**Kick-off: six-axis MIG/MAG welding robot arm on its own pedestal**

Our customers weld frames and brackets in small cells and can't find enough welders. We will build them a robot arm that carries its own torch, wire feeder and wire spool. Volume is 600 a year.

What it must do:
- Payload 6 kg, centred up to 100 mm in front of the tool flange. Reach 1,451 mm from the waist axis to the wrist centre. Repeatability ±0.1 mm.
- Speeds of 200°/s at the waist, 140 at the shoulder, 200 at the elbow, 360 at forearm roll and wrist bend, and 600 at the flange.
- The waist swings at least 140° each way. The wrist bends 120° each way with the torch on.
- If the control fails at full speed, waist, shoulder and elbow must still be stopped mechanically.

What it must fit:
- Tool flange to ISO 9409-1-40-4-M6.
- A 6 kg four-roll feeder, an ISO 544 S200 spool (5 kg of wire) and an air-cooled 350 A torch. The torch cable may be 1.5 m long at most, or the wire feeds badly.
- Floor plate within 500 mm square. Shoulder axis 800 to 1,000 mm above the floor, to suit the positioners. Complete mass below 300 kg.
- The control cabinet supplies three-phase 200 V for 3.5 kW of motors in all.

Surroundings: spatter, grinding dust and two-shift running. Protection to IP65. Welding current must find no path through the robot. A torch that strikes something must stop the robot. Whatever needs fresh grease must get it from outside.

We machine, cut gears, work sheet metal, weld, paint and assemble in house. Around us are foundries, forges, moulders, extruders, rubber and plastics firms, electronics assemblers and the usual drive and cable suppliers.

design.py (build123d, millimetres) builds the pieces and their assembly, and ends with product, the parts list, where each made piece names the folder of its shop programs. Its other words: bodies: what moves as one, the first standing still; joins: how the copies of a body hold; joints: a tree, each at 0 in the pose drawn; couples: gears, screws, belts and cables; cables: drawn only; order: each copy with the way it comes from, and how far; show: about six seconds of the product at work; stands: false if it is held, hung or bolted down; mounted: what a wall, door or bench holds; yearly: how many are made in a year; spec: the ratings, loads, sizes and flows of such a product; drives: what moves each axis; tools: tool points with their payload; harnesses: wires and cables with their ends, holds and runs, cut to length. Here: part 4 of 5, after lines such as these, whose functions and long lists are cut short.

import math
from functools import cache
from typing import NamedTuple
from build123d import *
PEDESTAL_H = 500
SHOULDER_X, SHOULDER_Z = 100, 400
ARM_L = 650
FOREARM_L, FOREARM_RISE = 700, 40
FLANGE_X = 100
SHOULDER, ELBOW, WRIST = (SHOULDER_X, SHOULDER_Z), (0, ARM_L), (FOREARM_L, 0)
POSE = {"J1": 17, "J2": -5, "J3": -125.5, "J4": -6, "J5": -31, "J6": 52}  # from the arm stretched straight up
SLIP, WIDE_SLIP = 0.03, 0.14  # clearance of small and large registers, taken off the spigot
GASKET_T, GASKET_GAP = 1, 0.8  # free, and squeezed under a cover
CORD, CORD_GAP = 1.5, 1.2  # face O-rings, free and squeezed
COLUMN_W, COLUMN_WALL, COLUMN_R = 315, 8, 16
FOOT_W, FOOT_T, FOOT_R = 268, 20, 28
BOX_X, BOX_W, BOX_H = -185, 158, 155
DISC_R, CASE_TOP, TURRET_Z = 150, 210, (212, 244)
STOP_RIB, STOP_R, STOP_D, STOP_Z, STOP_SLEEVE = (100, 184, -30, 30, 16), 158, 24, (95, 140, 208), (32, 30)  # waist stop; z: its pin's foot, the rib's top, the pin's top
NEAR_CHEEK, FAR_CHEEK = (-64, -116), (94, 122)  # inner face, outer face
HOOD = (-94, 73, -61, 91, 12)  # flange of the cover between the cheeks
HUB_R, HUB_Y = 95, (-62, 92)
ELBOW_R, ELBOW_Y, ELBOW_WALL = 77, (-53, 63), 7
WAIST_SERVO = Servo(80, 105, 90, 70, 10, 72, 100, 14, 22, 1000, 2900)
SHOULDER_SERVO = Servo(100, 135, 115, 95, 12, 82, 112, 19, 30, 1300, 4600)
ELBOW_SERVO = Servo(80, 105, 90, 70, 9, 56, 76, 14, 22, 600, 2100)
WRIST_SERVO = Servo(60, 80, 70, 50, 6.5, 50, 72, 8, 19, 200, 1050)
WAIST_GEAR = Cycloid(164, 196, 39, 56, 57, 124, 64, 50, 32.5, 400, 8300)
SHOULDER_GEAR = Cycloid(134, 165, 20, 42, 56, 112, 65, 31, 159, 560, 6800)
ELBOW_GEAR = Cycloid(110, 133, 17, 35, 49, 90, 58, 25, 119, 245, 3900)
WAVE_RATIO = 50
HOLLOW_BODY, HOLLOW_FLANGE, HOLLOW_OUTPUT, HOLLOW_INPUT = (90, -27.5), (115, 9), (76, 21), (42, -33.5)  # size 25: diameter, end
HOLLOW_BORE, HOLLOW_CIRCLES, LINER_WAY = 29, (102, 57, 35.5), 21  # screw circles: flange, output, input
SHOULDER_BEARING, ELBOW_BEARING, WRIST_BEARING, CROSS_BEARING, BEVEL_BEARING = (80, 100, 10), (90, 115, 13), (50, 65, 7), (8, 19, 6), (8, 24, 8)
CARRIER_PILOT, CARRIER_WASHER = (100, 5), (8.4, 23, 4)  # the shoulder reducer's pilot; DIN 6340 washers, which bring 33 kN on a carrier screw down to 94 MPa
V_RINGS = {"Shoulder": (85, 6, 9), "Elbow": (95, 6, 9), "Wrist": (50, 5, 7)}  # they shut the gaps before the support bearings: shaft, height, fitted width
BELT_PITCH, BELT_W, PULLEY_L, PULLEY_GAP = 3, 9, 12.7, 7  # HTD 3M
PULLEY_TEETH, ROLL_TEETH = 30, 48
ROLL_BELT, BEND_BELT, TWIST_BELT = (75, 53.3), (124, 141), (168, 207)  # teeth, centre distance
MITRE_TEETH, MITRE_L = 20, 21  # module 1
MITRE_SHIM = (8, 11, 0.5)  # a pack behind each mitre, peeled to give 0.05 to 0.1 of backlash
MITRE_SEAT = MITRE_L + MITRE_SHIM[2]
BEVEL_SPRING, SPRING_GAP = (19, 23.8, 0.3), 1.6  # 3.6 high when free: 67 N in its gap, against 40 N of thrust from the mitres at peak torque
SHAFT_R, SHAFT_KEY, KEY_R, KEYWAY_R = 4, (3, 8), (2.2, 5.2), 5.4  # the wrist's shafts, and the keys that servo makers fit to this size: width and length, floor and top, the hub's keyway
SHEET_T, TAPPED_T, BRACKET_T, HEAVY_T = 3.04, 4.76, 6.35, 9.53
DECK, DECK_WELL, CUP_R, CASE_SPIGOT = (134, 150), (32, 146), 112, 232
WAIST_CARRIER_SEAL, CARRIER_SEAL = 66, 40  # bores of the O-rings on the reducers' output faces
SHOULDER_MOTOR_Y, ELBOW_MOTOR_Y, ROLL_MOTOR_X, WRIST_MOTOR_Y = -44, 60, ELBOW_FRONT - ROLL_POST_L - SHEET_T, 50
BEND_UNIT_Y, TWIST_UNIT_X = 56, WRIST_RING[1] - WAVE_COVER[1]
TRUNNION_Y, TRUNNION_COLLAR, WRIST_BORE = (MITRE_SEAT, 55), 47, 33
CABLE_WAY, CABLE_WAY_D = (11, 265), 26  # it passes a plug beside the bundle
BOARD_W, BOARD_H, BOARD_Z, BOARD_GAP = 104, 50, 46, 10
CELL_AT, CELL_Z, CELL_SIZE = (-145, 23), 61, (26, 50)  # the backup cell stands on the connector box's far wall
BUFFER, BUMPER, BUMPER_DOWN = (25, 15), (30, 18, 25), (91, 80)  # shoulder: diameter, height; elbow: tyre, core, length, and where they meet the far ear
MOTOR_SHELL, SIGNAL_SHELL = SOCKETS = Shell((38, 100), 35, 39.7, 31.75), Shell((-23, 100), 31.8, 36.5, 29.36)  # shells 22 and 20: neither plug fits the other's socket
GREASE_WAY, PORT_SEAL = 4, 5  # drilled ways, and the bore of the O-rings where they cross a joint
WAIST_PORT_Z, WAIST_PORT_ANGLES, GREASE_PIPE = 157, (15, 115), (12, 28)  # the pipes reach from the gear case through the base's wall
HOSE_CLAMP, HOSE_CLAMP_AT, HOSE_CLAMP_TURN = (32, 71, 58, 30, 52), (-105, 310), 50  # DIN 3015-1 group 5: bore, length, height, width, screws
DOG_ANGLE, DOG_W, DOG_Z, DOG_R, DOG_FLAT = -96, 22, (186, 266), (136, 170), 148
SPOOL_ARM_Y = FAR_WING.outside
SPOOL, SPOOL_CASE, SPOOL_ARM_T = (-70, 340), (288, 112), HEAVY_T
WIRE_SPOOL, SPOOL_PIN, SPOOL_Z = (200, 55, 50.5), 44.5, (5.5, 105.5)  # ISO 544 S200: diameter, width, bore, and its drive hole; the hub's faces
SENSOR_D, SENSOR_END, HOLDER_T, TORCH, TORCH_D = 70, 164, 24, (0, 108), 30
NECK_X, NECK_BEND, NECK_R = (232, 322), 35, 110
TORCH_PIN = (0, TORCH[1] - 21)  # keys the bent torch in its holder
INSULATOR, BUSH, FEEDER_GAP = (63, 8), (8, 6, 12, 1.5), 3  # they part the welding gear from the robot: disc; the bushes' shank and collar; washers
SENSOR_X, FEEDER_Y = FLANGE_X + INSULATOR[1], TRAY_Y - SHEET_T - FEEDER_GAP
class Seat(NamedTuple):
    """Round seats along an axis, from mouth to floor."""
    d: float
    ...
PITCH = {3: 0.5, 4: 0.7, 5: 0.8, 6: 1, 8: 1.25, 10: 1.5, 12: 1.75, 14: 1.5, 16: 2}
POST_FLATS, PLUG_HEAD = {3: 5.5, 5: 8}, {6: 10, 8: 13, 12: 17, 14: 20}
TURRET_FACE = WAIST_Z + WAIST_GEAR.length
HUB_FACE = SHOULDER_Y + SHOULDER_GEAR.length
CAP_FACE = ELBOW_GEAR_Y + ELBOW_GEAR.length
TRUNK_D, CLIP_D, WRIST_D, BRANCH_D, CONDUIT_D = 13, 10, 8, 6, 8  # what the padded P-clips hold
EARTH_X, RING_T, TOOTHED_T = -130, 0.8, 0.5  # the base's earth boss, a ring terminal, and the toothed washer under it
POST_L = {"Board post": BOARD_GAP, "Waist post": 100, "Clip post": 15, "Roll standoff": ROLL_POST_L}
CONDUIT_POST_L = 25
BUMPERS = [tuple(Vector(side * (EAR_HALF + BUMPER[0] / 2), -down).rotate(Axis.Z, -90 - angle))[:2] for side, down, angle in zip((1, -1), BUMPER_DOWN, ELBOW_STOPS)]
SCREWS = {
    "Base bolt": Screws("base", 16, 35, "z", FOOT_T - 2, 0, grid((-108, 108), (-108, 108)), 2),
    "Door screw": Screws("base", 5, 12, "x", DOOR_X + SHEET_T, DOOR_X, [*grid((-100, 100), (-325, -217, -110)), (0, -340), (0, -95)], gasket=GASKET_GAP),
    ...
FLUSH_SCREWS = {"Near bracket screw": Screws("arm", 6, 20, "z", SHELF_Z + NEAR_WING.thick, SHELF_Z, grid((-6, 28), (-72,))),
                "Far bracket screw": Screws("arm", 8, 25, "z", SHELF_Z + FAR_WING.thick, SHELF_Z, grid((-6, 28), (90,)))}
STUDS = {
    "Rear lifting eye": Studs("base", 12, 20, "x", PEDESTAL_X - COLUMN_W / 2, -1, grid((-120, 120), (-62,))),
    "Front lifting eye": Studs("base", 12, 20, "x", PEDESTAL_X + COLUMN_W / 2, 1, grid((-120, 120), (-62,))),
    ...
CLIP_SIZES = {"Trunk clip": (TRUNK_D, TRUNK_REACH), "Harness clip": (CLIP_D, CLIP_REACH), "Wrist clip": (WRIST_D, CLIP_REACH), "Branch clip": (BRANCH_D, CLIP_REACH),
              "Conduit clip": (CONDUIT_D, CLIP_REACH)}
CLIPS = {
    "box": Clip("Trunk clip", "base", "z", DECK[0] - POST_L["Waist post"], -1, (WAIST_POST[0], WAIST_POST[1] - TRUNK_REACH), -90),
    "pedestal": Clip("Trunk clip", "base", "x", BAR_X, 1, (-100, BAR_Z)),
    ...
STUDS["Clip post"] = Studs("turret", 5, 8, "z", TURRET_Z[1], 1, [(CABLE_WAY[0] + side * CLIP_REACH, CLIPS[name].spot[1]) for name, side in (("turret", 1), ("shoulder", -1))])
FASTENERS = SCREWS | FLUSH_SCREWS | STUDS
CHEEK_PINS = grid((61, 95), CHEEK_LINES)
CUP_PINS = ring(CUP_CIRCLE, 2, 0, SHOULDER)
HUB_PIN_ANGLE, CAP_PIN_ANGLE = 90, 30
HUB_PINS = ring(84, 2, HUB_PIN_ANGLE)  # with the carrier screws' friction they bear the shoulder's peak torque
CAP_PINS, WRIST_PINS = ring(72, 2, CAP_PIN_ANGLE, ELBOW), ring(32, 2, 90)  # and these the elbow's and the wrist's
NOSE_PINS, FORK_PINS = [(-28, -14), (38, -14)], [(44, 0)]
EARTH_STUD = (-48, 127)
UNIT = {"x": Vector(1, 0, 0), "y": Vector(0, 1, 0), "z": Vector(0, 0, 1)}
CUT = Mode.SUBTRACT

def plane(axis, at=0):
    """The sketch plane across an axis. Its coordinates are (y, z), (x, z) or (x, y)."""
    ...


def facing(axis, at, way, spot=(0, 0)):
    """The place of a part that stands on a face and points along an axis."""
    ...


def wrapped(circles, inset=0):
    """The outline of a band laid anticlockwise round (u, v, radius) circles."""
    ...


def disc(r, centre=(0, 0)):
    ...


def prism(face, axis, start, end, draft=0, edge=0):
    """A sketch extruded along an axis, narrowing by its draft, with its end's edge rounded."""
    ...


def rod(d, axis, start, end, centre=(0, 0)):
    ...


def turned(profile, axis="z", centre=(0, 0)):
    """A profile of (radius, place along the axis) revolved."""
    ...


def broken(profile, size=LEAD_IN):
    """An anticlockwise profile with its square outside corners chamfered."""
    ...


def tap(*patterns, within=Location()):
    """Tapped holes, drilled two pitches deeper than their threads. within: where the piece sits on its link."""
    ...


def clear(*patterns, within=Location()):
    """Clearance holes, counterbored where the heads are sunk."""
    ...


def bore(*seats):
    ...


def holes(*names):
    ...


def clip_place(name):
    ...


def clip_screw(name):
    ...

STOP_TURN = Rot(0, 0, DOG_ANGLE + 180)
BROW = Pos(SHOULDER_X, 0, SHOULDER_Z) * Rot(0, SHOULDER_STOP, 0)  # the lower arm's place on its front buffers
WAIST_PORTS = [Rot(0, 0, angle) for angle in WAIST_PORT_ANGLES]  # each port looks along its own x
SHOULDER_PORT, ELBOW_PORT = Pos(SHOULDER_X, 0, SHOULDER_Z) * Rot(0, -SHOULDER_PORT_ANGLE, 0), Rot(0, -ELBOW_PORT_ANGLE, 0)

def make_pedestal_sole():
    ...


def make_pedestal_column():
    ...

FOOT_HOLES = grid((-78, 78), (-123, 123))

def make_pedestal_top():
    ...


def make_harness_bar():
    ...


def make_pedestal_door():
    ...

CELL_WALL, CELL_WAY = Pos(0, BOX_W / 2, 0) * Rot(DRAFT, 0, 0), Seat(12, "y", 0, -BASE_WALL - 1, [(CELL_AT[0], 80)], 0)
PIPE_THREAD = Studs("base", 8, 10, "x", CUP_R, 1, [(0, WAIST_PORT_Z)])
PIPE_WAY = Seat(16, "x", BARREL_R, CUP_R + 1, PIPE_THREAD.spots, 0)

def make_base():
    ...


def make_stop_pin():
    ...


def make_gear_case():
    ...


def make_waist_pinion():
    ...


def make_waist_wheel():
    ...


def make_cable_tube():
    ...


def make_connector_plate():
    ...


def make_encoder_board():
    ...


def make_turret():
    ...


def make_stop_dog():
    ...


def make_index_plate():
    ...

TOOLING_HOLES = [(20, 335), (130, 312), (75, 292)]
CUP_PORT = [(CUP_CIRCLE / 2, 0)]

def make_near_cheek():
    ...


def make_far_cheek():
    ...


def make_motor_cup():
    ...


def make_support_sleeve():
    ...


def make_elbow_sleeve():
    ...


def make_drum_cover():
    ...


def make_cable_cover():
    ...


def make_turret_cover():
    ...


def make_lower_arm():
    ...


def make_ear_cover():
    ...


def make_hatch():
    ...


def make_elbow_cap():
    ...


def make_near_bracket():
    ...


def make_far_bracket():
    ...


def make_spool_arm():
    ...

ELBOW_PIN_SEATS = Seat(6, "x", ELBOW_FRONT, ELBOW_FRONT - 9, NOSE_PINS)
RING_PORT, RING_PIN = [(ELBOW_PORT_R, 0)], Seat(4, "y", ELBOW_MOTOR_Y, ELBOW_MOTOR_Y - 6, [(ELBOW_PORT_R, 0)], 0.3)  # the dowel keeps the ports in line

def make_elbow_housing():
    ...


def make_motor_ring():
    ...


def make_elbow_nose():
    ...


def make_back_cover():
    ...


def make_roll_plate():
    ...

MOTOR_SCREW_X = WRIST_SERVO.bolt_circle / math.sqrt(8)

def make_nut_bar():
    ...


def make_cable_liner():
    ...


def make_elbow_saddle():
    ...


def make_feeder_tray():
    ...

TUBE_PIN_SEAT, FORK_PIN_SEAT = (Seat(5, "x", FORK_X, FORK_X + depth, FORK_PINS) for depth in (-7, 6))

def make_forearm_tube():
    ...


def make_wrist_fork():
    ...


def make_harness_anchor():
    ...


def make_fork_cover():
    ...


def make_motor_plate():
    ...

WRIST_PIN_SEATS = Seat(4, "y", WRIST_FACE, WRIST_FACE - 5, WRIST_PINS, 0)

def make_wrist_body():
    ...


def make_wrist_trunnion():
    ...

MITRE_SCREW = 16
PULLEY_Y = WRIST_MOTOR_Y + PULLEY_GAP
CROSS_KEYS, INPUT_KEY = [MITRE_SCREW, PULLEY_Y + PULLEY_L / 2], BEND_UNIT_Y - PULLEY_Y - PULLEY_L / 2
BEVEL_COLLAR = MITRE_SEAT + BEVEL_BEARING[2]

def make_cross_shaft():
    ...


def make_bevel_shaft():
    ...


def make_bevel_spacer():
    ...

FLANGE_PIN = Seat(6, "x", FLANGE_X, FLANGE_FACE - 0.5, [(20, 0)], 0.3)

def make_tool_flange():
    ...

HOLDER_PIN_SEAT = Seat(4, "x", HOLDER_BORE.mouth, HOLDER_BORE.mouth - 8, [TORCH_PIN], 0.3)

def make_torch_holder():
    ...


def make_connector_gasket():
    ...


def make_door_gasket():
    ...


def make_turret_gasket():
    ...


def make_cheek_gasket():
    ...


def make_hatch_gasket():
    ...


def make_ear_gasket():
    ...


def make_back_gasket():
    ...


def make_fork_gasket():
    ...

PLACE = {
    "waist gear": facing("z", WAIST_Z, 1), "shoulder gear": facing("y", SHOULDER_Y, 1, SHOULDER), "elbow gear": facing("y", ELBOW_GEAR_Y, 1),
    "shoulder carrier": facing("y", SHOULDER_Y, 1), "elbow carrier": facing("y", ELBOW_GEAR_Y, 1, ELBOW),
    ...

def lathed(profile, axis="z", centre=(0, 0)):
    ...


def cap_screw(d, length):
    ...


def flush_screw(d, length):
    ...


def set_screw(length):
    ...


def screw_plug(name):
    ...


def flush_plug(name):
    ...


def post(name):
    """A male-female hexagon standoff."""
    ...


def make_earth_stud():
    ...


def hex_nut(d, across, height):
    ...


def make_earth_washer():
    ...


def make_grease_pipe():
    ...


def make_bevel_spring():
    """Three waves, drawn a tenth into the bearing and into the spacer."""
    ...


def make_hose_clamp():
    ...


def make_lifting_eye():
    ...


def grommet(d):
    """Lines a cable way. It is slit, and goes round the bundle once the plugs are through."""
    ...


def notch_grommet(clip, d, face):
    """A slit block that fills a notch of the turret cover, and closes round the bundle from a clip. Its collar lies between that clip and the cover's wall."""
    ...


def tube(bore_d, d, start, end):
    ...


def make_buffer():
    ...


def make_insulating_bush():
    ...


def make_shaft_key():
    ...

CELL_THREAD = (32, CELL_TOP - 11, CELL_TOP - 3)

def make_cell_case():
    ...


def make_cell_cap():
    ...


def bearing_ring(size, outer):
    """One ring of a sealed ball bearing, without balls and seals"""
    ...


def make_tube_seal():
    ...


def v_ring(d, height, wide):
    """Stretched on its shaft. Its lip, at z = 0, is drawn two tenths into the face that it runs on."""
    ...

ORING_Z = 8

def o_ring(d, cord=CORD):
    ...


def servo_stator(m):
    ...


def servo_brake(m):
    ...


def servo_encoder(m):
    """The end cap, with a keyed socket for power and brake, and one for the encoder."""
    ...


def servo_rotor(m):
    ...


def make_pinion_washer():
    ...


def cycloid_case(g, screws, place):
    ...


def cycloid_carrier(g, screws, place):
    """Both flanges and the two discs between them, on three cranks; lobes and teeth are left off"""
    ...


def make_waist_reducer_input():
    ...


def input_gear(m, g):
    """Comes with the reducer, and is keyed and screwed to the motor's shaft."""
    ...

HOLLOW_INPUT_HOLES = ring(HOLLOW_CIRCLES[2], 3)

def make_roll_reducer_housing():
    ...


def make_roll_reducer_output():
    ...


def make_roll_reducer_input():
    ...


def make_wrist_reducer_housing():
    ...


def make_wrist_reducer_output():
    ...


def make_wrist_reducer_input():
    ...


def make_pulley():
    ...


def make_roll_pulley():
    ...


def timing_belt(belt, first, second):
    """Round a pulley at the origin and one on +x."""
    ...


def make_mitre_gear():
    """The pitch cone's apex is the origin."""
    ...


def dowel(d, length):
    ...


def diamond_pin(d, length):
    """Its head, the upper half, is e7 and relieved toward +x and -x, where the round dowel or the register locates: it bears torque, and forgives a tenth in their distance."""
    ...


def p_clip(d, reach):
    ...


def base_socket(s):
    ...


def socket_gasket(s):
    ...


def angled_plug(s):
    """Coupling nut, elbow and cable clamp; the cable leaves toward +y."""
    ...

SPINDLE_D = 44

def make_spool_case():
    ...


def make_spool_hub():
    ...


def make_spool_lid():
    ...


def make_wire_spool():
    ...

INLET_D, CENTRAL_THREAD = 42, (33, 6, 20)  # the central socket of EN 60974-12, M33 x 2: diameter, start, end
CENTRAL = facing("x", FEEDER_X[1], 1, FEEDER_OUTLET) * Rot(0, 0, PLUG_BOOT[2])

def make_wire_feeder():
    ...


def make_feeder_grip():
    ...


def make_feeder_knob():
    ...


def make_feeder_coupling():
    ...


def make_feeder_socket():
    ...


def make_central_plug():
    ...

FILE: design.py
def make_torch_insulator():
    r, spigot = INSULATOR[0] / 2, 12.5 - SLIP / 2
    with BuildPart() as insulator:  # hands the flange's recess and dowel on to the sensor
        add(turned(broken([(0, FLANGE_X - 4), (spigot, FLANGE_X - 4), (spigot, FLANGE_X), (r, FLANGE_X), (r, SENSOR_X), (12.5, SENSOR_X), (12.5, SENSOR_X - 4), (0, SENSOR_X - 4)]), "x"))
        add(rod(6 - SLIP, "x", FLANGE_X - 5, SENSOR_X + 5, FLANGE_PIN.spots[0]))
        clear(*holes("Sensor screw"))
    return insulator.part


def make_shock_sensor():
    r, s = SENSOR_D / 2, SCREWS["Sensor screw"]
    with BuildPart() as sensor:
        add(turned(broken([(0, SENSOR_X - 3), (12.5 - SLIP / 2, SENSOR_X - 3), (12.5 - SLIP / 2, SENSOR_X), (r, SENSOR_X), (r, SENSOR_X + 6), (r + 3, SENSOR_X + 6), (r + 3, SENSOR_X + 34),
                           (r - 5, SENSOR_X + 38), (r - 5, SENSOR_END - 10), (r - 1, SENSOR_END - 10), (r - 1, SENSOR_END), (0, SENSOR_END)], 1), "x"))
        bore(Seat(BUSH[2] + 1, "x", SENSOR_END, s.head - BUSH[3], s.spots, 0), Seat(BUSH[0] + 0.2, "x", s.head, SENSOR_X, s.spots, 0), FLANGE_PIN._replace(mouth=SENSOR_X, floor=SENSOR_X + 6))
        tap(*holes("Holder screw"))
    return sensor.part


TORCH_BACK = SENSOR_END - 30
SENSOR_SOCKET = Seat(8, "z", TORCH[1] - TORCH_D / 2 + 1.5, TORCH[1] - 6, [(TORCH_BACK + 10, 0)], 0)  # M8, three poles, sunk so that it passes the holder
NECK_END = Pos(NECK_X[1], 0, TORCH[1] - NECK_R) * Rot(0, NECK_BEND, 0) * Pos(0, 0, NECK_R) * Rot(0, 90, 0)


def make_torch_body():
    r, front = TORCH_D / 2, SENSOR_END + HOLDER_T
    with BuildPart() as body:
        add(turned(broken([(3, TORCH_BACK), (r, TORCH_BACK), (r, front), (r + 3, front), (r + 3, front + 14), (r - 1, front + 14), (r - 1, front + 22), (r + 2, front + 22),
                           (r + 2, NECK_X[0] - 6), (11, NECK_X[0]), (3, NECK_X[0])], 1), "x", TORCH))
        add([prism(wrapped([(0, TORCH[1] - 12, 8), (*TORCH_PIN, 5)]), "x", front, front + 6), rod(HOLDER_PIN_SEAT.d - SLIP / 2, "x", front - 6, front, TORCH_PIN)])  # lug with the locating pin
        bore(Seat(12, "z", TORCH[1] - r, SENSOR_SOCKET.mouth, SENSOR_SOCKET.spots, 0), SENSOR_SOCKET)
    return body.part


def make_torch_neck():
    tube = (disc(9, TORCH) - disc(3, TORCH)).face()
    with BuildPart() as neck:
        add(prism(tube, "x", *NECK_X))
        add(Solid.revolve(plane("x", NECK_X[1]) * tube, NECK_BEND, Axis((NECK_X[1], 0, TORCH[1] - NECK_R), (0, 1, 0))))
    return neck.part


def make_gas_nozzle():
    return lathed([(8.5, 3), (10.5, 3), (10.5, 40), (8, 58), (6.5, 58), (8.5, 40)])


def make_nozzle_insulator():
    return lathed([(6, 0), (10.5, 0), (10.5, 3), (8.5, 3), (8.5, 12), (6, 12)])


def make_contact_tip():
    with BuildPart() as tip:
        add(turned([(3, 0), (6, 0), (6, 26), (4, 28), (4, 52), (2, 57), (0.6, 57), (0.6, 24), (3, 22)]))
        add(rod(2.5, "x", -7, 7, (0, 16)), mode=CUT)  # gas ports
    return tip.part


FRAME = {"base": Pos(0, 0, PEDESTAL_H)}
FRAME["turret"] = FRAME["base"] * Rot(0, 0, POSE["J1"])
FRAME["arm"] = FRAME["turret"] * Pos(SHOULDER_X, 0, SHOULDER_Z) * Rot(0, POSE["J2"], 0)
FRAME["elbow"] = FRAME["arm"] * Pos(0, 0, ARM_L) * Rot(0, -90 - POSE["J3"], 0)
FRAME["forearm"] = FRAME["elbow"] * Pos(0, 0, FOREARM_RISE) * Rot(POSE["J4"], 0, 0)
FRAME["wrist"] = FRAME["forearm"] * Pos(FOREARM_L, 0, 0) * Rot(0, -POSE["J5"], 0)
FRAME["flange"] = FRAME["wrist"] * Rot(POSE["J6"], 0, 0)
FRAME["dog"] = FRAME["turret"] * Rot(0, 0, DOG_ANGLE)
FRAME["cell"] = FRAME["base"] * CELL_WALL
FRAME["brow"] = FRAME["turret"] * BROW
FRAME["waist inlet"], FRAME["waist outlet"] = (FRAME["base"] * port for port in WAIST_PORTS)
FRAME["shoulder inlet"], FRAME["elbow inlet"] = FRAME["turret"] * SHOULDER_PORT, FRAME["elbow"] * ELBOW_PORT

# each motor: its link, its size, and its turn in its seat, which points its sockets at the harness
MOTORS = {"Waist": ("base", WAIST_SERVO, -90), "Shoulder": ("turret", SHOULDER_SERVO, 90), "Elbow": ("elbow", ELBOW_SERVO, -90),
          "Roll": ("elbow", WRIST_SERVO, 0), "Bend": ("forearm", WRIST_SERVO, -90), "Twist": ("forearm", WRIST_SERVO, 180)}
ROTOR = {name: FRAME[link] * PLACE[name] for name, (link, _, _) in MOTORS.items()}
STATOR = {name: ROTOR[name] * Rot(0, 0, turn) for name, (_, _, turn) in MOTORS.items()}
CROSS_AXIS = FRAME["wrist"] * facing("y", 0, -1) * Rot(0, 0, -POSE["J5"])
BEVEL_AXIS = FRAME["wrist"] * facing("x", 0, 1) * Rot(0, 0, POSE["J5"] + 180 / MITRE_TEETH)
BEND_AXIS = FRAME["forearm"] * facing("y", 0, 1, WRIST)
BOARD = FRAME["base"] * facing("x", BOX_X + BOARD_GAP, 1, (0, BOARD_Z))
SOCKET = [FRAME["base"] * facing("x", BOX_X - SHEET_T, -1, s.spot) for s in SOCKETS]
PLUG_TURN = Rot(0, 0, -25)
PULLEY_ON, BELT_ON = Pos(0, 0, PULLEY_GAP), Pos(0, 0, PULLEY_GAP + PULLEY_L / 2)
PULLEYS = [ROTOR["Roll"] * PULLEY_ON, ROTOR["Bend"] * PULLEY_ON, ROTOR["Twist"] * PULLEY_ON, BEND_AXIS * Pos(0, 0, PULLEY_Y), CROSS_AXIS * Pos(0, 0, PULLEY_Y)]
CROSS_SEATS = [CROSS_AXIS * Pos(0, 0, z) for z in (TRUNNION_Y[0], TRUNNION_Y[1] - CROSS_BEARING[2])]
FACE_SEAL = Pos(0, 0, CORD_GAP / 2)
EARTH = FRAME["base"] * facing("x", BOX_X, 1, EARTH_STUD)
STOP = FRAME["base"] * STOP_TURN * Pos(STOP_R, 0, 0)
KEYS = [*[place * Pos(0, 0, PULLEY_L / 2) for place in PULLEYS], *[place * Pos(0, 0, MITRE_SCREW) for place in (CROSS_AXIS, BEVEL_AXIS)], BEVEL_AXIS * Pos(0, 0, TWIST_UNIT_X + INPUT_KEY)]
SLEEVES = [FRAME["turret"] * facing("y", HUB_Y[1], 1, SHOULDER), FRAME["arm"] * facing("y", ELBOW_Y[0], -1, ELBOW)]
PIPES = [FRAME[port] * facing("x", PIPE_THREAD.joint, 1, *PIPE_THREAD.spots) for port in ("waist inlet", "waist outlet")]
EARTH_FACES = {f"{name}-{k + 1}": FRAME[s.link] * facing(s.axis, s.joint, s.way, spot) for name, s in SCREWS.items() if "earth" in name for k, spot in enumerate(s.spots)}
BUMPER_PLACES = [FRAME["elbow"] * facing("y", ELBOW_Y[1], 1, spot) for spot in BUMPERS]


def screw_places(s):
    return [FRAME[s.link] * facing(s.axis, s.head + s.way * s.gasket, s.way, spot) for spot in s.spots]


def on_gasket(name):
    s = SCREWS[name]
    return FRAME[s.link] * Pos(UNIT[s.axis] * s.way * s.gasket)


def screws(name):
    s = FASTENERS[name]
    return [place * (flush_screw if name in FLUSH_SCREWS else cap_screw)(s.d, s.length) for place in screw_places(s)]


def studs(name, piece):
    s = STUDS[name]
    return [FRAME[s.link] * facing(s.axis, s.joint, s.way, spot) * piece for spot in s.spots]


def clips(piece):
    return [FRAME[c.link] * clip_place(name) * p_clip(*CLIP_SIZES[piece]) for name, c in CLIPS.items() if c.piece == piece]


if __name__ == "__main__":
    base, turret, arm, elbow, forearm, wrist, flange = list(FRAME.values())[:7]
    assembly = Compound(children=[
        base * make_pedestal_sole(),  # Pedestal sole-1
        base * make_pedestal_column(),  # Pedestal column-1
        base * make_harness_bar(),  # Harness bar-1
        base * make_pedestal_top(),  # Pedestal top-1
        on_gasket("Door screw") * make_pedestal_door(),  # Pedestal door-1
        base * make_door_gasket(),  # Door gasket-1
        *screws("Door screw"),  # Door screw
        *[base * Pos(*spot, -14) * dowel(8, 30) for spot in FOOT_HOLES[1:3]],  # Base dowel
        base * make_base(),  # Base-1
        *[base * Pos(*spot, FOOT_T - 12) * dowel(8, 12) for spot in FOOT_HOLES[::3]],  # Foot plug
        base * make_gear_case(),  # Gear case-1
        base * make_waist_wheel(),  # Waist wheel-1
        base * make_connector_plate(),  # Connector plate-1
        BOARD * make_encoder_board(),  # Encoder board-1
        STATOR["Waist"] * servo_stator(WAIST_SERVO),  # Waist stator-1
        STATOR["Waist"] * servo_brake(WAIST_SERVO),  # Waist brake-1
        STATOR["Waist"] * servo_encoder(WAIST_SERVO),  # Waist encoder-1
        ROTOR["Waist"] * servo_rotor(WAIST_SERVO),  # Waist rotor-1
        ROTOR["Waist"] * make_waist_pinion(),  # Waist pinion-1
        ROTOR["Waist"] * Pos(0, 0, WAIST_SERVO.shaft_l + 0.5) * make_pinion_washer(),  # Pinion washer-1
        base * PLACE["waist gear"] * cycloid_case(WAIST_GEAR, "Waist case screw", "waist gear"),  # Waist reducer case-1
        turret * PLACE["waist gear"] * cycloid_carrier(WAIST_GEAR, "Waist carrier screw", "waist gear"),  # Waist reducer carrier-1
        base * PLACE["waist gear"] * make_waist_reducer_input(),  # Waist reducer input-1
        base * PLACE["waist gear"] * Pos(0, 0, ORING_Z) * o_ring(WAIST_GEAR.body - 3, 2),  # Waist O-ring-1
        ROTOR["Waist"] * FACE_SEAL * o_ring(WAIST_SERVO.pilot),  # Waist motor O-ring-1
        turret * facing("z", TURRET_FACE, 1) * FACE_SEAL * o_ring(WAIST_CARRIER_SEAL),  # Waist carrier O-ring-1
        base * Pos(0, 0, DECK[0] + 0.5) * make_tube_seal(),  # Tube seal-1
        SOCKET[0] * base_socket(MOTOR_SHELL),  # Base socket-1
        SOCKET[0] * socket_gasket(MOTOR_SHELL),  # Socket gasket-1
        SOCKET[0] * PLUG_TURN * angled_plug(MOTOR_SHELL),  # Angled plug-1
        SOCKET[1] * base_socket(SIGNAL_SHELL),  # Signal socket-1
        SOCKET[1] * socket_gasket(SIGNAL_SHELL),  # Signal gasket-1
        SOCKET[1] * PLUG_TURN * angled_plug(SIGNAL_SHELL),  # Signal plug-1
        *studs("Rear lifting eye", make_lifting_eye()),  # Rear lifting eye
        *studs("Front lifting eye", make_lifting_eye()),  # Front lifting eye
        EARTH * make_earth_stud(),  # Earth stud-1
        EARTH * Pos(0, 0, 5.5 + RING_T) * hex_nut(4, 7, 3.2),  # Earth nut-1
        *[place * make_earth_washer() for place in (EARTH * Pos(0, 0, 5 + RING_T), *EARTH_FACES.values())],  # Earth washer
        *screws("Base earth screw"),  # Base earth screw
        *screws("Pedestal earth screw"),  # Pedestal earth screw
        *studs("Spare port plug", Pos(0, 0, -SHEET_T - 4) * hex_nut(8, 13, 4)),  # Spare port nut
        STOP * make_stop_pin(),  # Stop pin-1
        STOP * tube(STOP_D - 0.3, STOP_SLEEVE[0], STOP_Z[2] - STOP_SLEEVE[1], STOP_Z[2]),  # Stop sleeve-1
        FRAME["cell"] * make_cell_case(),  # Cell case-1
        FRAME["cell"] * make_cell_cap(),  # Cell cap-1
        FRAME["cell"] * Pos(*CELL_AT, CELL_Z) * dowel(*CELL_SIZE),  # Backup cell-1
        *screws("Cell case screw"),  # Cell case screw
        *[nut for side in ("Rear", "Front") for nut in studs(f"{side} lifting eye", Pos(0, 0, -COLUMN_WALL - 10.8) * hex_nut(12, 18, 10.8))],  # Eye nut
        base * make_connector_gasket(),  # Connector gasket-1
        *studs("Air port plug", screw_plug("Air port plug")),  # Air port plug
        *studs("Spare port plug", screw_plug("Spare port plug")),  # Spare port plug
        *studs("Waist grease plug", screw_plug("Waist grease plug")),  # Waist grease plug
        *studs("Waist inlet plug", screw_plug("Waist inlet plug")),  # Waist inlet plug
        *[place * make_grease_pipe() for place in PIPES],  # Grease pipe
        *[place * tube(GREASE_PIPE[0] - 0.3, PIPE_WAY.d + 0.3, GREASE_PIPE[1] - 15, GREASE_PIPE[1] - 8) for place in PIPES],  # Pipe seal
        *studs("Board post", post("Board post")),  # Board post
        *studs("Waist post", post("Waist post")),  # Waist post
        *screws("Base bolt"),  # Base bolt
        *screws("Gear case screw"),  # Gear case screw
        *screws("Waist case screw"),  # Waist case screw
        *screws("Waist motor screw"),  # Waist motor screw
        *screws("Waist wheel screw"),  # Waist wheel screw
        *screws("Waist pinion screw"),  # Waist pinion screw
        *screws("Connector plate screw"),  # Connector plate screw
        *screws("Socket screw"),  # Socket screw
        *screws("Board screw"),  # Board screw
        turret * make_turret(),  # Turret-1
        turret * make_cable_tube(),  # Cable tube-1
        turret * make_index_plate(),  # Index plate-1

        on_gasket("Turret cover screw") * make_turret_cover(),  # Turret cover-1
        turret * make_turret_gasket(),  # Turret gasket-1
        turret * notch_grommet("turret", CLIP_D, HOOD[3]),  # Far notch grommet-1
        turret * notch_grommet("shoulder", BRANCH_D, HOOD[2]),  # Near notch grommet-1
        *studs("Clip post", post("Clip post")),  # Clip post
        *studs("Rear buffer", make_buffer()),  # Rear buffer
        *studs("Front buffer", make_buffer()),  # Front buffer
        *studs("Waist vent plug", screw_plug("Waist vent plug")),  # Waist vent plug
        *studs("Turret plug", screw_plug("Turret plug")),  # Turret plug
        *studs("Shoulder inlet plug", flush_plug("Shoulder inlet plug")),  # Shoulder inlet plug
        FRAME["shoulder inlet"] * facing("y", NEAR_CHEEK[0], -1, *CUP_PORT) * FACE_SEAL * o_ring(PORT_SEAL),  # Port O-ring-1
        turret * make_near_cheek(),  # Near cheek-1
        turret * make_far_cheek(),  # Far cheek-1
        turret * make_motor_cup(),  # Motor cup-1
        on_gasket("Drum cover screw") * make_drum_cover(),  # Drum cover-1
        on_gasket("Cable cover screw") * make_cable_cover(),  # Cable cover-1
        *[turret * Pos(0, y, 0) * make_cheek_gasket() for y in (NEAR_CHEEK[1] - GASKET_T - FAR_CHEEK[1], 0)],  # Cheek gasket
        *[turret * facing("y", y, way, spot) * dowel(6, 8) for y, way in ((NEAR_CHEEK[0], -1), (FAR_CHEEK[0], 1)) for spot in TOOLING_HOLES],  # Cheek plug
        turret * facing("y", NEAR_CHEEK[0], 1, CABLE_WAY) * grommet(BRANCH_D + 1),  # Branch grommet-1
        turret * facing("y", FAR_CHEEK[0], -1, CABLE_WAY) * grommet(CLIP_D + 1),  # Harness grommet-1
        FRAME["dog"] * make_stop_dog(),  # Stop dog-1
        *[turret * Pos(*spot, TURRET_Z[1] - 12) * dowel(8, 24) for spot in CHEEK_PINS],  # Cheek dowel
        turret * facing("y", NEAR_CHEEK[0] - 10, 1, CUP_PINS[0]) * dowel(6, 20),  # Cup dowel-1
        turret * facing("y", NEAR_CHEEK[0] - 10, 1, CUP_PINS[1]) * diamond_pin(6, 20),  # Cup diamond pin-1
        STATOR["Shoulder"] * servo_stator(SHOULDER_SERVO),  # Shoulder stator-1
        STATOR["Shoulder"] * servo_brake(SHOULDER_SERVO),  # Shoulder brake-1
        STATOR["Shoulder"] * servo_encoder(SHOULDER_SERVO),  # Shoulder encoder-1
        ROTOR["Shoulder"] * servo_rotor(SHOULDER_SERVO),  # Shoulder rotor-1
        turret * PLACE["shoulder gear"] * cycloid_case(SHOULDER_GEAR, "Shoulder case screw", "shoulder gear"),  # Shoulder reducer case-1
        arm * PLACE["shoulder carrier"] * cycloid_carrier(SHOULDER_GEAR, "Shoulder carrier screw", "shoulder carrier"),  # Shoulder reducer carrier-1
        ROTOR["Shoulder"] * input_gear(SHOULDER_SERVO, SHOULDER_GEAR),  # Shoulder reducer input-1
        turret * PLACE["shoulder gear"] * Pos(0, 0, ORING_Z) * o_ring(SHOULDER_GEAR.body - 3, 2),  # Shoulder O-ring-1
        ROTOR["Shoulder"] * FACE_SEAL * o_ring(SHOULDER_SERVO.pilot),  # Shoulder motor O-ring-1
        arm * facing("y", HUB_FACE, 1) * FACE_SEAL * o_ring(CARRIER_SEAL),  # Shoulder carrier O-ring-1
        SLEEVES[0] * Pos(0, 0, -SHOULDER_BEARING[2]) * bearing_ring(SHOULDER_BEARING, True),  # Shoulder bearing outer ring-1
        SLEEVES[0] * Pos(0, 0, -SHOULDER_BEARING[2]) * bearing_ring(SHOULDER_BEARING, False),  # Shoulder bearing inner ring-1
        *screws("Waist carrier screw"),  # Waist carrier screw
        *screws("Cheek screw"),  # Cheek screw
        *screws("Stop dog screw"),  # Stop dog screw
        *screws("Index plate screw"),  # Index plate screw
        *screws("Turret cover screw"),  # Turret cover screw
        *screws("Cup screw"),  # Cup screw
        *screws("Shoulder case screw"),  # Shoulder case screw
        *screws("Shoulder motor screw"),  # Shoulder motor screw
        *screws("Shoulder pinion screw"),  # Shoulder pinion screw
        *screws("Drum cover screw"),  # Drum cover screw
        *screws("Cable cover screw"),  # Cable cover screw
        on_gasket("Ear cover screw") * make_ear_cover(),  # Ear cover-1
        on_gasket("Hatch screw") * make_hatch(),  # Hatch-1
        *[arm * facing("y", HUB_FACE - 12, 1, spot) * Rot(0, 0, -HUB_PIN_ANGLE) * diamond_pin(10, 24) for spot in HUB_PINS],  # Hub dowel
        arm * make_lower_arm(),  # Lower arm-1
        arm * make_ear_gasket(),  # Ear gasket-1
        arm * make_hatch_gasket(),  # Hatch gasket-1
        arm * make_elbow_cap(),  # Elbow cap-1
        arm * make_near_bracket(),  # Near bracket-1
        arm * make_far_bracket(),  # Far bracket-1
        arm * make_spool_arm(),  # Spool arm-1
        SLEEVES[0] * make_support_sleeve(),  # Support sleeve-1
        SLEEVES[0] * v_ring(*V_RINGS["Shoulder"]),  # Shoulder V-ring-1
        arm * PLACE["spool"] * make_spool_case(),  # Spool case-1
        arm * PLACE["spool"] * make_spool_lid(),  # Spool lid-1
        arm * PLACE["spool"] * make_wire_spool(),  # Wire spool-1
        arm * PLACE["spool"] * make_spool_hub(),  # Spool hub-1
        arm * PLACE["spool"] * tube(50.2, 62, SPOOL_Z[0] + WIRE_SPOOL[1], SPOOL_Z[1]),  # Spool spacer-1
        arm * PLACE["spool"] * tube(SPINDLE_D - 1, 62, SPOOL_Z[1], SPOOL_Z[1] + 3.8),  # Spool brake ring-1
        arm * facing("y", SPOOL_ARM_Y + SPOOL_ARM_T, 1, *SCREWS["Conduit post screw"].spots) * hex_nut(5, POST_FLATS[5], CONDUIT_POST_L),  # Conduit post-1
        arm * PLACE["hose clamp"] * make_hose_clamp(),  # Hose clamp-1
        *screws("Hose clamp screw"),  # Hose clamp screw
        *screws("Conduit post screw"),  # Conduit post screw
        *studs("Shelf screw", cap_screw(6, 8)),  # Shelf screw
        *[arm * facing("y", CAP_FACE - 12, 1, spot) * Rot(0, 0, -CAP_PIN_ANGLE) * diamond_pin(10, 24) for spot in CAP_PINS],  # Cap dowel
        SLEEVES[1] * Pos(0, 0, -ELBOW_BEARING[2]) * bearing_ring(ELBOW_BEARING, True),  # Elbow bearing outer ring-1
        SLEEVES[1] * Pos(0, 0, -ELBOW_BEARING[2]) * bearing_ring(ELBOW_BEARING, False),  # Elbow bearing inner ring-1
        *studs("Shoulder grease plug", flush_plug("Shoulder grease plug")),  # Shoulder grease plug
        *studs("Arm plug", screw_plug("Arm plug")),  # Arm plug
        *studs("Elbow grease plug", screw_plug("Elbow grease plug")),  # Elbow grease plug
        *screws("Shoulder carrier screw"),  # Shoulder carrier screw
        *[place * tube(*CARRIER_WASHER[:2], -CARRIER_WASHER[2], 0) for s in holes("Shoulder carrier screw", "Elbow carrier screw") for place in screw_places(s)],  # Carrier washer
        *screws("Shoulder sleeve screw"),  # Shoulder sleeve screw
        *screws("Near bracket screw"),  # Near bracket screw
        *screws("Far bracket screw"),  # Far bracket screw
        *screws("Hatch screw"),  # Hatch screw
        *screws("Arm earth screw"),  # Arm earth screw
        *screws("Ear cover screw"),  # Ear cover screw
        *screws("Elbow cap screw"),  # Elbow cap screw
        *screws("Elbow carrier screw"),  # Elbow carrier screw
        *screws("Spool arm screw"),  # Spool arm screw
        *screws("Spool hub screw"),  # Spool hub screw
        *screws("Spool lid screw"),  # Spool lid screw
        elbow * make_elbow_housing(),  # Elbow housing-1
        elbow * make_motor_ring(),  # Motor ring-1
        elbow * make_elbow_nose(),  # Elbow nose-1
        elbow * make_back_gasket(),  # Back gasket-1
        elbow * make_roll_plate(),  # Roll plate-1
        elbow * make_cable_liner(),  # Cable liner-1
        elbow * make_feeder_tray(),  # Feeder tray-1
        elbow * make_elbow_saddle(),  # Elbow saddle-1
        elbow * make_wire_feeder(),  # Wire feeder-1
        elbow * make_feeder_grip(),  # Feeder grip-1
        *studs("Feeder knob", make_feeder_knob()),  # Feeder knob
        *studs("Feeder socket", make_feeder_socket()),  # Feeder socket
        *studs("Feeder coupling", make_feeder_coupling()),  # Feeder coupling
        elbow * CENTRAL * make_central_plug(),  # Central plug-1
        *[place * make_insulating_bush() for name in ("Feeder screw", "Far feeder screw", "Sensor screw") for place in screw_places(SCREWS[name])],  # Insulating bush
        *[place * Pos(0, 0, -BUSH[3] - SHEET_T) * tube(BUSH[0], 18, -FEEDER_GAP, 0) for name in ("Feeder screw", "Far feeder screw") for place in screw_places(SCREWS[name])],  # Insulating washer
        *[place * tube(12.2, BUMPER[1], 0, BUMPER[2]) for place in BUMPER_PLACES],  # Bumper core
        *[place * tube(BUMPER[1], BUMPER[0], 1, BUMPER[2] - 1) for place in BUMPER_PLACES],  # Bumper tyre
        *screws("Bumper screw"),  # Bumper screw
        elbow * facing("x", ELBOW_PIN_SEATS.floor, 1, NOSE_PINS[0]) * dowel(6, 16),  # Nose dowel-1
        elbow * facing("x", ELBOW_PIN_SEATS.floor, 1, NOSE_PINS[1]) * diamond_pin(6, 16),  # Nose diamond pin-1
        *studs("Elbow inlet plug", flush_plug("Elbow inlet plug")),  # Elbow inlet plug
        FRAME["elbow inlet"] * facing("y", ELBOW_MOTOR_Y, 1, *RING_PORT) * FACE_SEAL * o_ring(PORT_SEAL),  # Port O-ring-2
        elbow * facing("y", RING_PIN.floor, 1, *RING_PIN.spots) * dowel(4, 10),  # Ring dowel-1
        on_gasket("Back cover screw") * make_back_cover(),  # Back cover-1
        *[ROTOR["Roll"] * Rot(0, 0, turn) * Pos(MOTOR_SCREW_X, 0, SHEET_T) * make_nut_bar() for turn in (0, 180)],  # Nut bar
        SLEEVES[1] * make_elbow_sleeve(),  # Elbow sleeve-1
        SLEEVES[1] * v_ring(*V_RINGS["Elbow"]),  # Elbow V-ring-1
        STATOR["Elbow"] * servo_stator(ELBOW_SERVO),  # Elbow stator-1
        STATOR["Elbow"] * servo_brake(ELBOW_SERVO),  # Elbow brake-1
        STATOR["Elbow"] * servo_encoder(ELBOW_SERVO),  # Elbow encoder-1
        ROTOR["Elbow"] * servo_rotor(ELBOW_SERVO),  # Elbow rotor-1
        elbow * PLACE["elbow gear"] * cycloid_case(ELBOW_GEAR, "Elbow case screw", "elbow gear"),  # Elbow reducer case-1
        arm * PLACE["elbow carrier"] * cycloid_carrier(ELBOW_GEAR, "Elbow carrier screw", "elbow carrier"),  # Elbow reducer carrier-1
        ROTOR["Elbow"] * input_gear(ELBOW_SERVO, ELBOW_GEAR),  # Elbow reducer input-1
        elbow * PLACE["elbow gear"] * Pos(0, 0, ORING_Z) * o_ring(ELBOW_GEAR.body - 3, 2),  # Elbow O-ring-1
        ROTOR["Elbow"] * FACE_SEAL * o_ring(ELBOW_SERVO.pilot),  # Elbow motor O-ring-1
        arm * facing("y", CAP_FACE, 1, ELBOW) * FACE_SEAL * o_ring(CARRIER_SEAL),  # Elbow carrier O-ring-1
        STATOR["Roll"] * servo_stator(WRIST_SERVO),  # Roll stator-1
        STATOR["Roll"] * servo_brake(WRIST_SERVO),  # Roll brake-1
        STATOR["Roll"] * servo_encoder(WRIST_SERVO),  # Roll encoder-1
        ROTOR["Roll"] * servo_rotor(WRIST_SERVO),  # Roll rotor-1
        elbow * PLACE["roll unit"] * make_roll_reducer_housing(),  # Roll reducer housing-1
        elbow * PLACE["roll unit"] * make_roll_reducer_input(),  # Roll reducer input-1
        forearm * PLACE["roll output"] * make_roll_reducer_output(),  # Roll reducer output-1
        elbow * PLACE["roll pulley"] * make_roll_pulley(),  # Roll pulley-1
        elbow * PLACE["roll pulley"] * Pos(0, 0, PULLEY_L / 2) * Rot(0, 0, 90) * timing_belt(ROLL_BELT, ROLL_TEETH, PULLEY_TEETH),  # Roll belt-1
        *studs("Roll standoff", post("Roll standoff")),  # Roll standoff
        *screws("Elbow earth screw"),  # Elbow earth screw
        *screws("Elbow sleeve screw"),  # Elbow sleeve screw
        *screws("Elbow case screw"),  # Elbow case screw
        *screws("Elbow motor screw"),  # Elbow motor screw
        *screws("Elbow pinion screw"),  # Elbow pinion screw
        *screws("Nose screw"),  # Nose screw
        *screws("Back cover screw"),  # Back cover screw
        *screws("Roll unit screw"),  # Roll unit screw
        *screws("Roll pulley screw"),  # Roll pulley screw
        *screws("Roll plate screw"),  # Roll plate screw
        *screws("Roll motor screw"),  # Roll motor screw
        *screws("Liner screw"),  # Liner screw
        *screws("Tray screw"),  # Tray screw
        *screws("Feeder screw"),  # Feeder screw
        *screws("Far feeder screw"),  # Far feeder screw
        forearm * make_forearm_tube(),  # Forearm tube-1
        forearm * make_wrist_fork(),  # Wrist fork-1
        on_gasket("Bend cover screw") * make_fork_cover(),  # Fork cover-1
        on_gasket("Twist cover screw") * Rot(180, 0, 0) * make_fork_cover(),  # Fork cover-2
        *[forearm * Rot(turn, 0, 0) * make_fork_gasket() for turn in (0, 180)],  # Fork gasket
        STATOR["Bend"] * servo_stator(WRIST_SERVO),  # Bend stator-1
        STATOR["Bend"] * servo_brake(WRIST_SERVO),  # Bend brake-1
        STATOR["Bend"] * servo_encoder(WRIST_SERVO),  # Bend encoder-1
        ROTOR["Bend"] * servo_rotor(WRIST_SERVO),  # Bend rotor-1
        ROTOR["Bend"] * make_motor_plate(),  # Motor plate-1
        ROTOR["Bend"] * BELT_ON * timing_belt(BEND_BELT, PULLEY_TEETH, PULLEY_TEETH),  # Bend belt-1
        STATOR["Twist"] * servo_stator(WRIST_SERVO),  # Twist stator-1
        STATOR["Twist"] * servo_brake(WRIST_SERVO),  # Twist brake-1
        STATOR["Twist"] * servo_encoder(WRIST_SERVO),  # Twist encoder-1
        ROTOR["Twist"] * servo_rotor(WRIST_SERVO),  # Twist rotor-1
        ROTOR["Twist"] * make_motor_plate(),  # Motor plate-2
        ROTOR["Twist"] * BELT_ON * timing_belt(TWIST_BELT, PULLEY_TEETH, PULLEY_TEETH),  # Twist belt-1
        *[place * make_pulley() for place in PULLEYS],  # Pulley
        *[place * make_shaft_key() for place in KEYS],  # Shaft key
        *[place * facing("x", KEY_R[1] + 6, 1) * set_screw(6) for place in KEYS[:5]],  # Pulley set screw
        forearm * facing("x", TUBE_PIN_SEAT.floor, 1, *FORK_PINS) * dowel(5, 12),  # Fork dowel-1
        forearm * PLACE["bend unit"] * make_wrist_reducer_housing(),  # Bend reducer housing-1
        wrist * PLACE["bend output"] * make_wrist_reducer_output(),  # Bend reducer output-1
        forearm * PLACE["bend unit"] * make_wrist_reducer_input(),  # Bend reducer input-1
        wrist * facing("y", -TRUNNION_COLLAR, 1) * bearing_ring(WRIST_BEARING, True),  # Wrist bearing outer ring-1
        wrist * facing("y", -TRUNNION_COLLAR, 1) * bearing_ring(WRIST_BEARING, False),  # Wrist bearing inner ring-1
        forearm * make_harness_anchor(),  # Harness anchor-1
        *screws("Anchor screw"),  # Anchor screw
        *screws("Fork earth screw"),  # Fork earth screw
        *studs("Fork plug", screw_plug("Fork plug")),  # Fork plug
        *screws("Tube screw"),  # Tube screw
        *screws("Fork screw"),  # Fork screw
        *screws("Bend unit screw"),  # Bend unit screw
        *screws("Bend motor screw"),  # Bend motor screw
        *screws("Twist motor screw"),  # Twist motor screw
        *screws("Bend plate screw"),  # Bend plate screw
        *screws("Twist plate screw"),  # Twist plate screw
        *screws("Bend cover screw"),  # Bend cover screw
        *screws("Twist cover screw"),  # Twist cover screw
        wrist * make_wrist_body(),  # Wrist body-1
        wrist * facing("y", 0, -1) * make_wrist_trunnion(),  # Wrist trunnion-1
        wrist * facing("y", WRIST_BEARING[2] - TRUNNION_COLLAR, 1) * v_ring(*V_RINGS["Wrist"]),  # Wrist V-ring-1
        CROSS_AXIS * make_cross_shaft(),  # Cross shaft-1
        BEVEL_AXIS * make_bevel_shaft(),  # Bevel shaft-1
        *[place * bearing_ring(CROSS_BEARING, True) for place in CROSS_SEATS],  # Cross bearing outer ring
        *[place * bearing_ring(CROSS_BEARING, False) for place in CROSS_SEATS],  # Cross bearing inner ring
        BEVEL_AXIS * Pos(0, 0, MITRE_SEAT) * bearing_ring(BEVEL_BEARING, True),  # Bevel bearing outer ring-1
        BEVEL_AXIS * Pos(0, 0, MITRE_SEAT) * bearing_ring(BEVEL_BEARING, False),  # Bevel bearing inner ring-1
        *[place * make_mitre_gear() for place in (CROSS_AXIS, BEVEL_AXIS)],  # Mitre gear
        *[place * facing("x", KEY_R[1] + 3, 1) * set_screw(3) for place in KEYS[5:7]],  # Mitre set screw
        wrist * make_bevel_spacer(),  # Bevel spacer-1
        BEVEL_AXIS * Pos(0, 0, BEVEL_COLLAR + SPRING_GAP / 2) * make_bevel_spring(),  # Bevel spring-1
        *[place * tube(*MITRE_SHIM[:2], MITRE_L, MITRE_SEAT) for place in (CROSS_AXIS, BEVEL_AXIS)],  # Mitre shim
        *[wrist * facing("y", WRIST_PIN_SEATS.floor, 1, spot) * dowel(4, 10) for spot in WRIST_PINS],  # Wrist dowel
        *studs("Mitre grease plug", screw_plug("Mitre grease plug")),  # Mitre grease plug
        wrist * PLACE["twist unit"] * make_wrist_reducer_housing(),  # Twist reducer housing-1
        flange * PLACE["twist unit"] * make_wrist_reducer_output(),  # Twist reducer output-1
        BEVEL_AXIS * Pos(0, 0, TWIST_UNIT_X) * make_wrist_reducer_input(),  # Twist reducer input-1
        *screws("Bend output screw"),  # Bend output screw
        *screws("Trunnion screw"),  # Trunnion screw
        *screws("Twist unit screw"),  # Twist unit screw
        flange * make_tool_flange(),  # Tool flange-1
        flange * make_torch_insulator(),  # Torch insulator-1
        flange * make_shock_sensor(),  # Shock sensor-1
        flange * make_torch_holder(),  # Torch holder-1
        flange * make_torch_body(),  # Torch body-1
        flange * make_torch_neck(),  # Torch neck-1
        flange * NECK_END * make_gas_nozzle(),  # Gas nozzle-1
        flange * NECK_END * make_nozzle_insulator(),  # Nozzle insulator-1
        flange * NECK_END * make_contact_tip(),  # Contact tip-1
        *screws("Flange screw"),  # Flange screw
        *screws("Sensor screw"),  # Sensor screw
        *screws("Holder screw"),  # Holder screw
        *screws("Torch clamp screw"),  # Torch clamp screw
        *clips("Trunk clip"),  # Trunk clip
        *clips("Harness clip"),  # Harness clip
        *clips("Wrist clip"),  # Wrist clip
        *clips("Branch clip"),  # Branch clip
        *clips("Conduit clip"),  # Conduit clip
        *[screw_places(clip_screw(name))[0] * cap_screw(5, 10) for name in CLIPS],  # Clip screw
    ])


# ================================================================ the product
def spot_on(frame, *p):
    frame = FRAME[frame] if isinstance(frame, str) else frame
    return [round(v, 4) for v in (frame * Pos(*p or (0, 0, 0))).position]


def way_on(frame, *v):
    frame = FRAME[frame] if isinstance(frame, str) else frame
    return [round(c, 7) for c in ((frame * Pos(*v)).position - frame.position).normalized()]


def copies(*names):
    """All copies of a screw pattern, the only copy of a piece, or a copy or group by its own name."""
    count = lambda name: len(FASTENERS[name].spots) if name in FASTENERS else 1
    return [copy for name in names for copy in ([name] if name[-1].isdigit() or name[0] == "@" else [f"{name}-{k + 1}" for k in range(count(name))])]


def each(name, count):
    return [f"{name}-{k + 1}" for k in range(count)]


def pin_pair(name):
    return [f"{name} dowel", f"{name} diamond pin"]


def thread(d, start, end, male=False, pitch=None):
    return {"male": male, "d": d, "pitch": pitch or PITCH[d], "from": list(start), "to": list(end)}


def tapped(*names, within=Location()):
    """The tapped holes of a bought unit, in its own coordinates."""
    ends = lambda s, spot: [spot_on(within.inverse() * facing(s.axis, s.joint, s.way, spot), 0, 0, z) for z in (0, -s.thread)]
    return [thread(s.d, *ends(s, spot)) for s in holes(*names) for spot in s.spots]


def stud_thread(name):
    return thread(STUDS[name].d, (0, 0, 0), (0, 0, -STUDS[name].length), True)


def central_thread(place, male):
    return thread(CENTRAL_THREAD[0], *[spot_on(place, 0, 0, z) for z in CENTRAL_THREAD[1:]], male, 2)


def bought(name, finish="steel", material="steel", grams=None, threads=None):
    return {key: value for key, value in dict(bought=name, finish=finish, material=material, grams=grams, threads=threads).items() if value}


IVORY, BLUE, BLACK, GREY = "#dfe0c8 paint", "#16264e paint", "#17181a paint", "#8b8f88 paint"
IRON, CAST_ALLOY, ALLOY, STEEL, C45, GEAR_STEEL = "cast iron", "aluminium A356", "aluminium 6061-T6", "mild steel S235", "steel C45", "case-hardening steel 16MnCr5"
DUCTILE = "ductile iron"  # EN-GJS-500-7: the base takes the waist stop's blow
URETHANE = ("#d2cda4 rubber", "rubber PU")
MADE = [
    (STEEL, BLUE, ["Pedestal sole", "Pedestal column", "Pedestal top", "Pedestal door", "Harness bar"]),
    (DUCTILE, IVORY, ["Base"]),
    (IRON, IVORY, ["Gear case", "Turret", "Near cheek", "Far cheek"]),
    (IRON, "cast iron", ["Motor cup"]),
    (CAST_ALLOY, IVORY, ["Turret cover", "Drum cover", "Cable cover", "Lower arm", "Ear cover", "Elbow cap", "Elbow housing", "Elbow nose", "Elbow saddle", "Back cover",
                         "Forearm tube", "Wrist fork", "Fork cover", "Wrist body"]),
    (STEEL, IVORY, ["Near bracket", "Far bracket", "Hatch"]),
    (C45, IVORY, ["Stop dog"]),
    (STEEL, "blackened steel", ["Stop pin"]),
    (STEEL, BLACK, ["Connector plate", "Spool arm"]),
    (STEEL, GREY, ["Feeder tray"]),
    (STEEL, "zinc steel", ["Index plate", "Roll plate", "Nut bar", "Motor plate", "Harness anchor"]),
    (GEAR_STEEL, "steel", ["Waist pinion", "Waist wheel"]),
    (C45, "blackened steel", ["Cable tube", "Support sleeve", "Elbow sleeve", "Wrist trunnion", "Cross shaft", "Bevel shaft", "Tool flange"]),
    (ALLOY, "aluminium", ["Motor ring", "Torch holder", "Bevel spacer"]),
    ("acetal (POM)", "white plastic", ["Cable liner"]),
    ("rubber NBR", "black rubber", ["Door gasket", "Connector gasket", "Turret gasket", "Cheek gasket", "Hatch gasket", "Ear gasket", "Back gasket", "Fork gasket"]),
    ("FR4", "green plastic", ["Encoder board"]),
]
PIECES = {name: {"folder": name.lower().replace(" ", "_"), "material": material, "finish": finish} for material, finish, names in MADE for name in names}
PIECES |= {name: {"bought": f"ISO4762 M{s.d}x{s.length}"} for name, s in SCREWS.items()}
PIECES |= {name: {"bought": f"ISO10642 M{s.d}x{s.length}"} for name, s in FLUSH_SCREWS.items()}
PIECES |= {name: bought(f"hexagon socket screw plug M{s.d} with sealing collar", threads=[stud_thread(name)]) for name, s in STUDS.items() if name.endswith("plug")}
PIECES |= {name: bought(f"headless hexagon socket screw plug M{STUDS[name].d}, with dry sealant on its thread", threads=[stud_thread(name)])
           for name in ("Shoulder inlet plug", "Shoulder grease plug", "Elbow inlet plug")}
PIECES |= {name: bought(f"hexagon standoff M{STUDS[name].d}x{length}, male-female", "zinc steel",
                        threads=[stud_thread(name), thread(STUDS[name].d, (0, 0, length), (0, 0, length - 2 * STUDS[name].d))]) for name, length in POST_L.items()}
for axis_name, (_, m, _) in MOTORS.items():
    servo = f"AC servo motor 200 V {m.watts} W, 3000 rpm rated and 5000 at most, with shaft seal, 24 V spring brake and 17-bit absolute encoder"
    shaft_thread = None if m is WRIST_SERVO else [thread(4, (0, 0, m.shaft_l), (0, 0, m.shaft_l - 11))]
    PIECES |= {f"{axis_name} stator": bought(servo, BLACK, grams=round(0.55 * m.grams)),
               f"{axis_name} rotor": bought(servo, grams=round(0.23 * m.grams), threads=shaft_thread),
               f"{axis_name} brake": bought(servo, "aluminium", grams=round(0.22 * m.grams) - 50),
               f"{axis_name} encoder": bought(servo, "#a3231b plastic", "plastic", 50)}
for axis_name, g, place in (("Waist", WAIST_GEAR, "waist gear"), ("Shoulder", SHOULDER_GEAR, "shoulder carrier"), ("Elbow", ELBOW_GEAR, "elbow carrier")):
    reducer = f"cycloidal reducer {g.ratio}:1, {g.torque} N m, with main bearings and output seal"
    PIECES |= {f"{axis_name} reducer case": bought(reducer, grams=round(0.42 * g.grams)),
               f"{axis_name} reducer carrier": bought(reducer, grams=round(0.55 * g.grams), threads=tapped(f"{axis_name} carrier screw", within=PLACE[place])),
               f"{axis_name} reducer input": bought(reducer, threads=tapped("Waist wheel screw", within=PLACE[place]) if g is WAIST_GEAR else None),
               f"{axis_name} O-ring": {"bought": f"ORING {g.body - 3}x2"}, f"{axis_name} motor O-ring": {"bought": f"ORING {MOTORS[axis_name][1].pilot}x{CORD}"},
               f"{axis_name} carrier O-ring": {"bought": f"ORING {WAIST_CARRIER_SEAL if g is WAIST_GEAR else CARRIER_SEAL}x{CORD}"}}
# Forearm, wrist and rated load tilt the roll unit by 79 N m at rest, and by 235 N m at the elbow's peak torque.
HOLLOW_UNIT = f"strain wave reducer, hollow-shaft unit size 25, {WAVE_RATIO}:1, 39 N m, sealed, with crossed roller bearing for 258 N m of tilt"
WRIST_UNIT = f"strain wave reducer, input-shaft unit size 17, {WAVE_RATIO}:1, 21 N m, sealed, with crossed roller bearing"
for axis_name in ("Bend", "Twist"):
    PIECES |= {f"{axis_name} reducer housing": bought(WRIST_UNIT, "blackened steel", grams=420), f"{axis_name} reducer input": bought(WRIST_UNIT, grams=70),
               f"{axis_name} reducer output": bought(WRIST_UNIT, grams=150, threads=tapped("Bend output screw", within=PLACE["bend output"]) + tapped("Flange screw", within=PLACE["twist unit"]))}
for name, number in (("Shoulder", "sealed ball bearing 61816 C3 80x100x10"), ("Elbow", "sealed ball bearing 61818 C3 90x115x13"), ("Wrist", "sealed ball bearing 61810 50x65x7"),
                     ("Cross", "BEARING 698"), ("Bevel", "sealed ball bearing 628 8x24x8")):
    PIECES |= {f"{name} bearing {side} ring": bought(number) for side in ("inner", "outer")}
PIECES |= {f"{name} V-ring": bought(f"V-ring seal VA-{d}", "black rubber", "rubber NBR") for name, (d, _, _) in V_RINGS.items()}
for name, (teeth, _) in (("Roll", ROLL_BELT), ("Bend", BEND_BELT), ("Twist", TWIST_BELT)):
    PIECES[f"{name} belt"] = bought(f"timing belt HTD {teeth * BELT_PITCH}-3M-{BELT_W}", "black rubber", "rubber")
MIG_TORCH, SPOOL_HOLDER = "air-cooled robot MIG torch 350 A, with an M8 socket on its cable's control cores", "enclosed holder for a wire spool, with friction hub"
BUMPER_BUSH, CELL_HOLDER = "bonded polyurethane bush 12x30x25 with steel core", "sealed holder for one C cell, with contacts, foot seal and leads"
PIECES |= {
    "Roll reducer housing": bought(HOLLOW_UNIT, "blackened steel", grams=1240),
    "Roll reducer output": bought(HOLLOW_UNIT, grams=540, threads=tapped("Tube screw", within=PLACE["roll output"])),
    "Roll reducer input": bought(HOLLOW_UNIT, grams=320, threads=[thread(3, (*spot, HOLLOW_INPUT[1]), (*spot, HOLLOW_INPUT[1] + 5)) for spot in HOLLOW_INPUT_HOLES]),
    "Pulley": bought(f"timing pulley HTD 3M, {PULLEY_TEETH} teeth, bore 8 with keyway", "aluminium", "aluminium", threads=[thread(3, (12.5, 0, PULLEY_L / 2), (KEYWAY_R, 0, PULLEY_L / 2))]),
    "Roll pulley": bought(f"timing pulley HTD 3M, {ROLL_TEETH} teeth, bore {LINER_WAY}", "aluminium", "aluminium"),
    "Mitre gear": bought(f"mitre bevel gear, module 1, {MITRE_TEETH} teeth, hardened, with keyway", threads=[thread(3, (8.5, 0, MITRE_SCREW), (KEYWAY_R, 0, MITRE_SCREW))]),
    "Pulley set screw": {"bought": "ISO4026 M3x6"}, "Mitre set screw": {"bought": "ISO4026 M3x3"}, "Shaft key": bought("parallel key DIN 6885 A 3x3x8"),
    "Base dowel": {"bought": "ISO2338 8x30"}, "Nose dowel": {"bought": "ISO2338 6x16"}, "Fork dowel": {"bought": "ISO2338 5x12"},
    "Wrist dowel": {"bought": "ISO2338 4x10"}, "Ring dowel": {"bought": "ISO2338 4x10"}, "Foot plug": {"bought": "ISO2338 8x12"},
    "Carrier washer": bought("hardened washer DIN 6340 8.4x23x4", "blackened steel"), "Mitre shim": bought("laminated shim 8x11x0.5, in leaves of 0.05"),
    "Bevel spring": bought("wave spring washer for a 24 bore, 3.6 free, 67 N at 1.6", material="spring steel") | {"flexible": True},
    "Port O-ring": {"bought": f"ORING {PORT_SEAL}x{CORD}"}, "Pipe seal": bought("sealing bush 12x16x7", "black rubber", "rubber NBR"),

    "Grease pipe": bought(f"grease nipple extension M8, {GREASE_PIPE[0]}x{GREASE_PIPE[1]}, male-female, with dry sealant on its thread", "zinc steel",
                          threads=[thread(8, (0, 0, 0), (0, 0, -PIPE_THREAD.length), True), thread(8, (0, 0, GREASE_PIPE[1]), (0, 0, GREASE_PIPE[1] - PIPE_THREAD.length))]),
    "Hose clamp": bought(f"hose clamp DIN 3015-1, group 5, bore {HOSE_CLAMP[0]}, a pair of halves", "black plastic", "PA6"),
    "Cheek dowel": {"bought": "ISO2338 8x24"}, "Cup dowel": {"bought": "ISO2338 6x20"}, "Cheek plug": {"bought": "ISO2338 6x8"},
    **{name: bought(f"diamond locating pin {size}, shank m6, head e7, hardened")
       for name, size in (("Cup diamond pin", "6x20"), ("Nose diamond pin", "6x16"), ("Hub dowel", "10x24"), ("Cap dowel", "10x24"))},
    "Clip screw": {"bought": "ISO4762 M5x10"}, "Shelf screw": {"bought": "ISO4762 M6x8"}, "Eye nut": {"bought": "ISO4032 M12"},
    "Earth nut": {"bought": "ISO4032 M4"}, "Earth washer": bought("toothed lock washer DIN 6797 M4"), "Spare port nut": {"bought": "ISO4035 M8"},
    "Pinion washer": bought("shaft end washer 4.4x19x3"),
    "Tube seal": bought("radial shaft seal 35x52x7", "black rubber", "rubber NBR"),
    **{name: bought(f"rubber-lined P-clip {d}", "zinc steel") for name, (d, _) in CLIP_SIZES.items()},
    "Earth stud": bought("weld-on earth stud M4 with collar", "zinc steel", threads=[thread(4, (0, 0, 5), (0, 0, 12), True)]),
    "Harness grommet": bought(f"slit membrane grommet for a {CABLE_WAY_D} hole, bore {CLIP_D + 1}", "black rubber", "rubber NBR"),
    "Branch grommet": bought(f"slit membrane grommet for a {CABLE_WAY_D} hole, bore {BRANCH_D + 1}", "black rubber", "rubber NBR"),
    "Far notch grommet": bought(f"slit cable entry grommet, bore {CLIP_D}", "black rubber", "rubber NBR"),
    "Near notch grommet": bought(f"slit cable entry grommet, bore {BRANCH_D}", "black rubber", "rubber NBR"),
    "Conduit post": bought(f"hexagon standoff M5x{CONDUIT_POST_L}, female-female", "zinc steel", threads=[thread(5, (0, 0, 0), (0, 0, CONDUIT_POST_L))]),
    "Stop sleeve": bought("polyurethane buffer sleeve 24x32x30, 90 Shore A", *URETHANE),
    **{name: bought("polyurethane stop buffer 25x15 on a steel M6 stud, 95 Shore A", *URETHANE, threads=[stud_thread(name)]) for name in ("Rear buffer", "Front buffer")},
    "Bumper core": bought(BUMPER_BUSH), "Bumper tyre": bought(BUMPER_BUSH, *URETHANE),
    "Cell case": bought(CELL_HOLDER, "black plastic", "PA6", threads=[thread(CELL_THREAD[0], *[(*CELL_AT, z) for z in CELL_THREAD[1:]], True, 1.5)]),
    "Cell cap": bought("cap of the " + CELL_HOLDER, "black plastic", "PA6", threads=[thread(CELL_THREAD[0], *[(*CELL_AT, z) for z in CELL_THREAD[1:]], pitch=1.5)]),
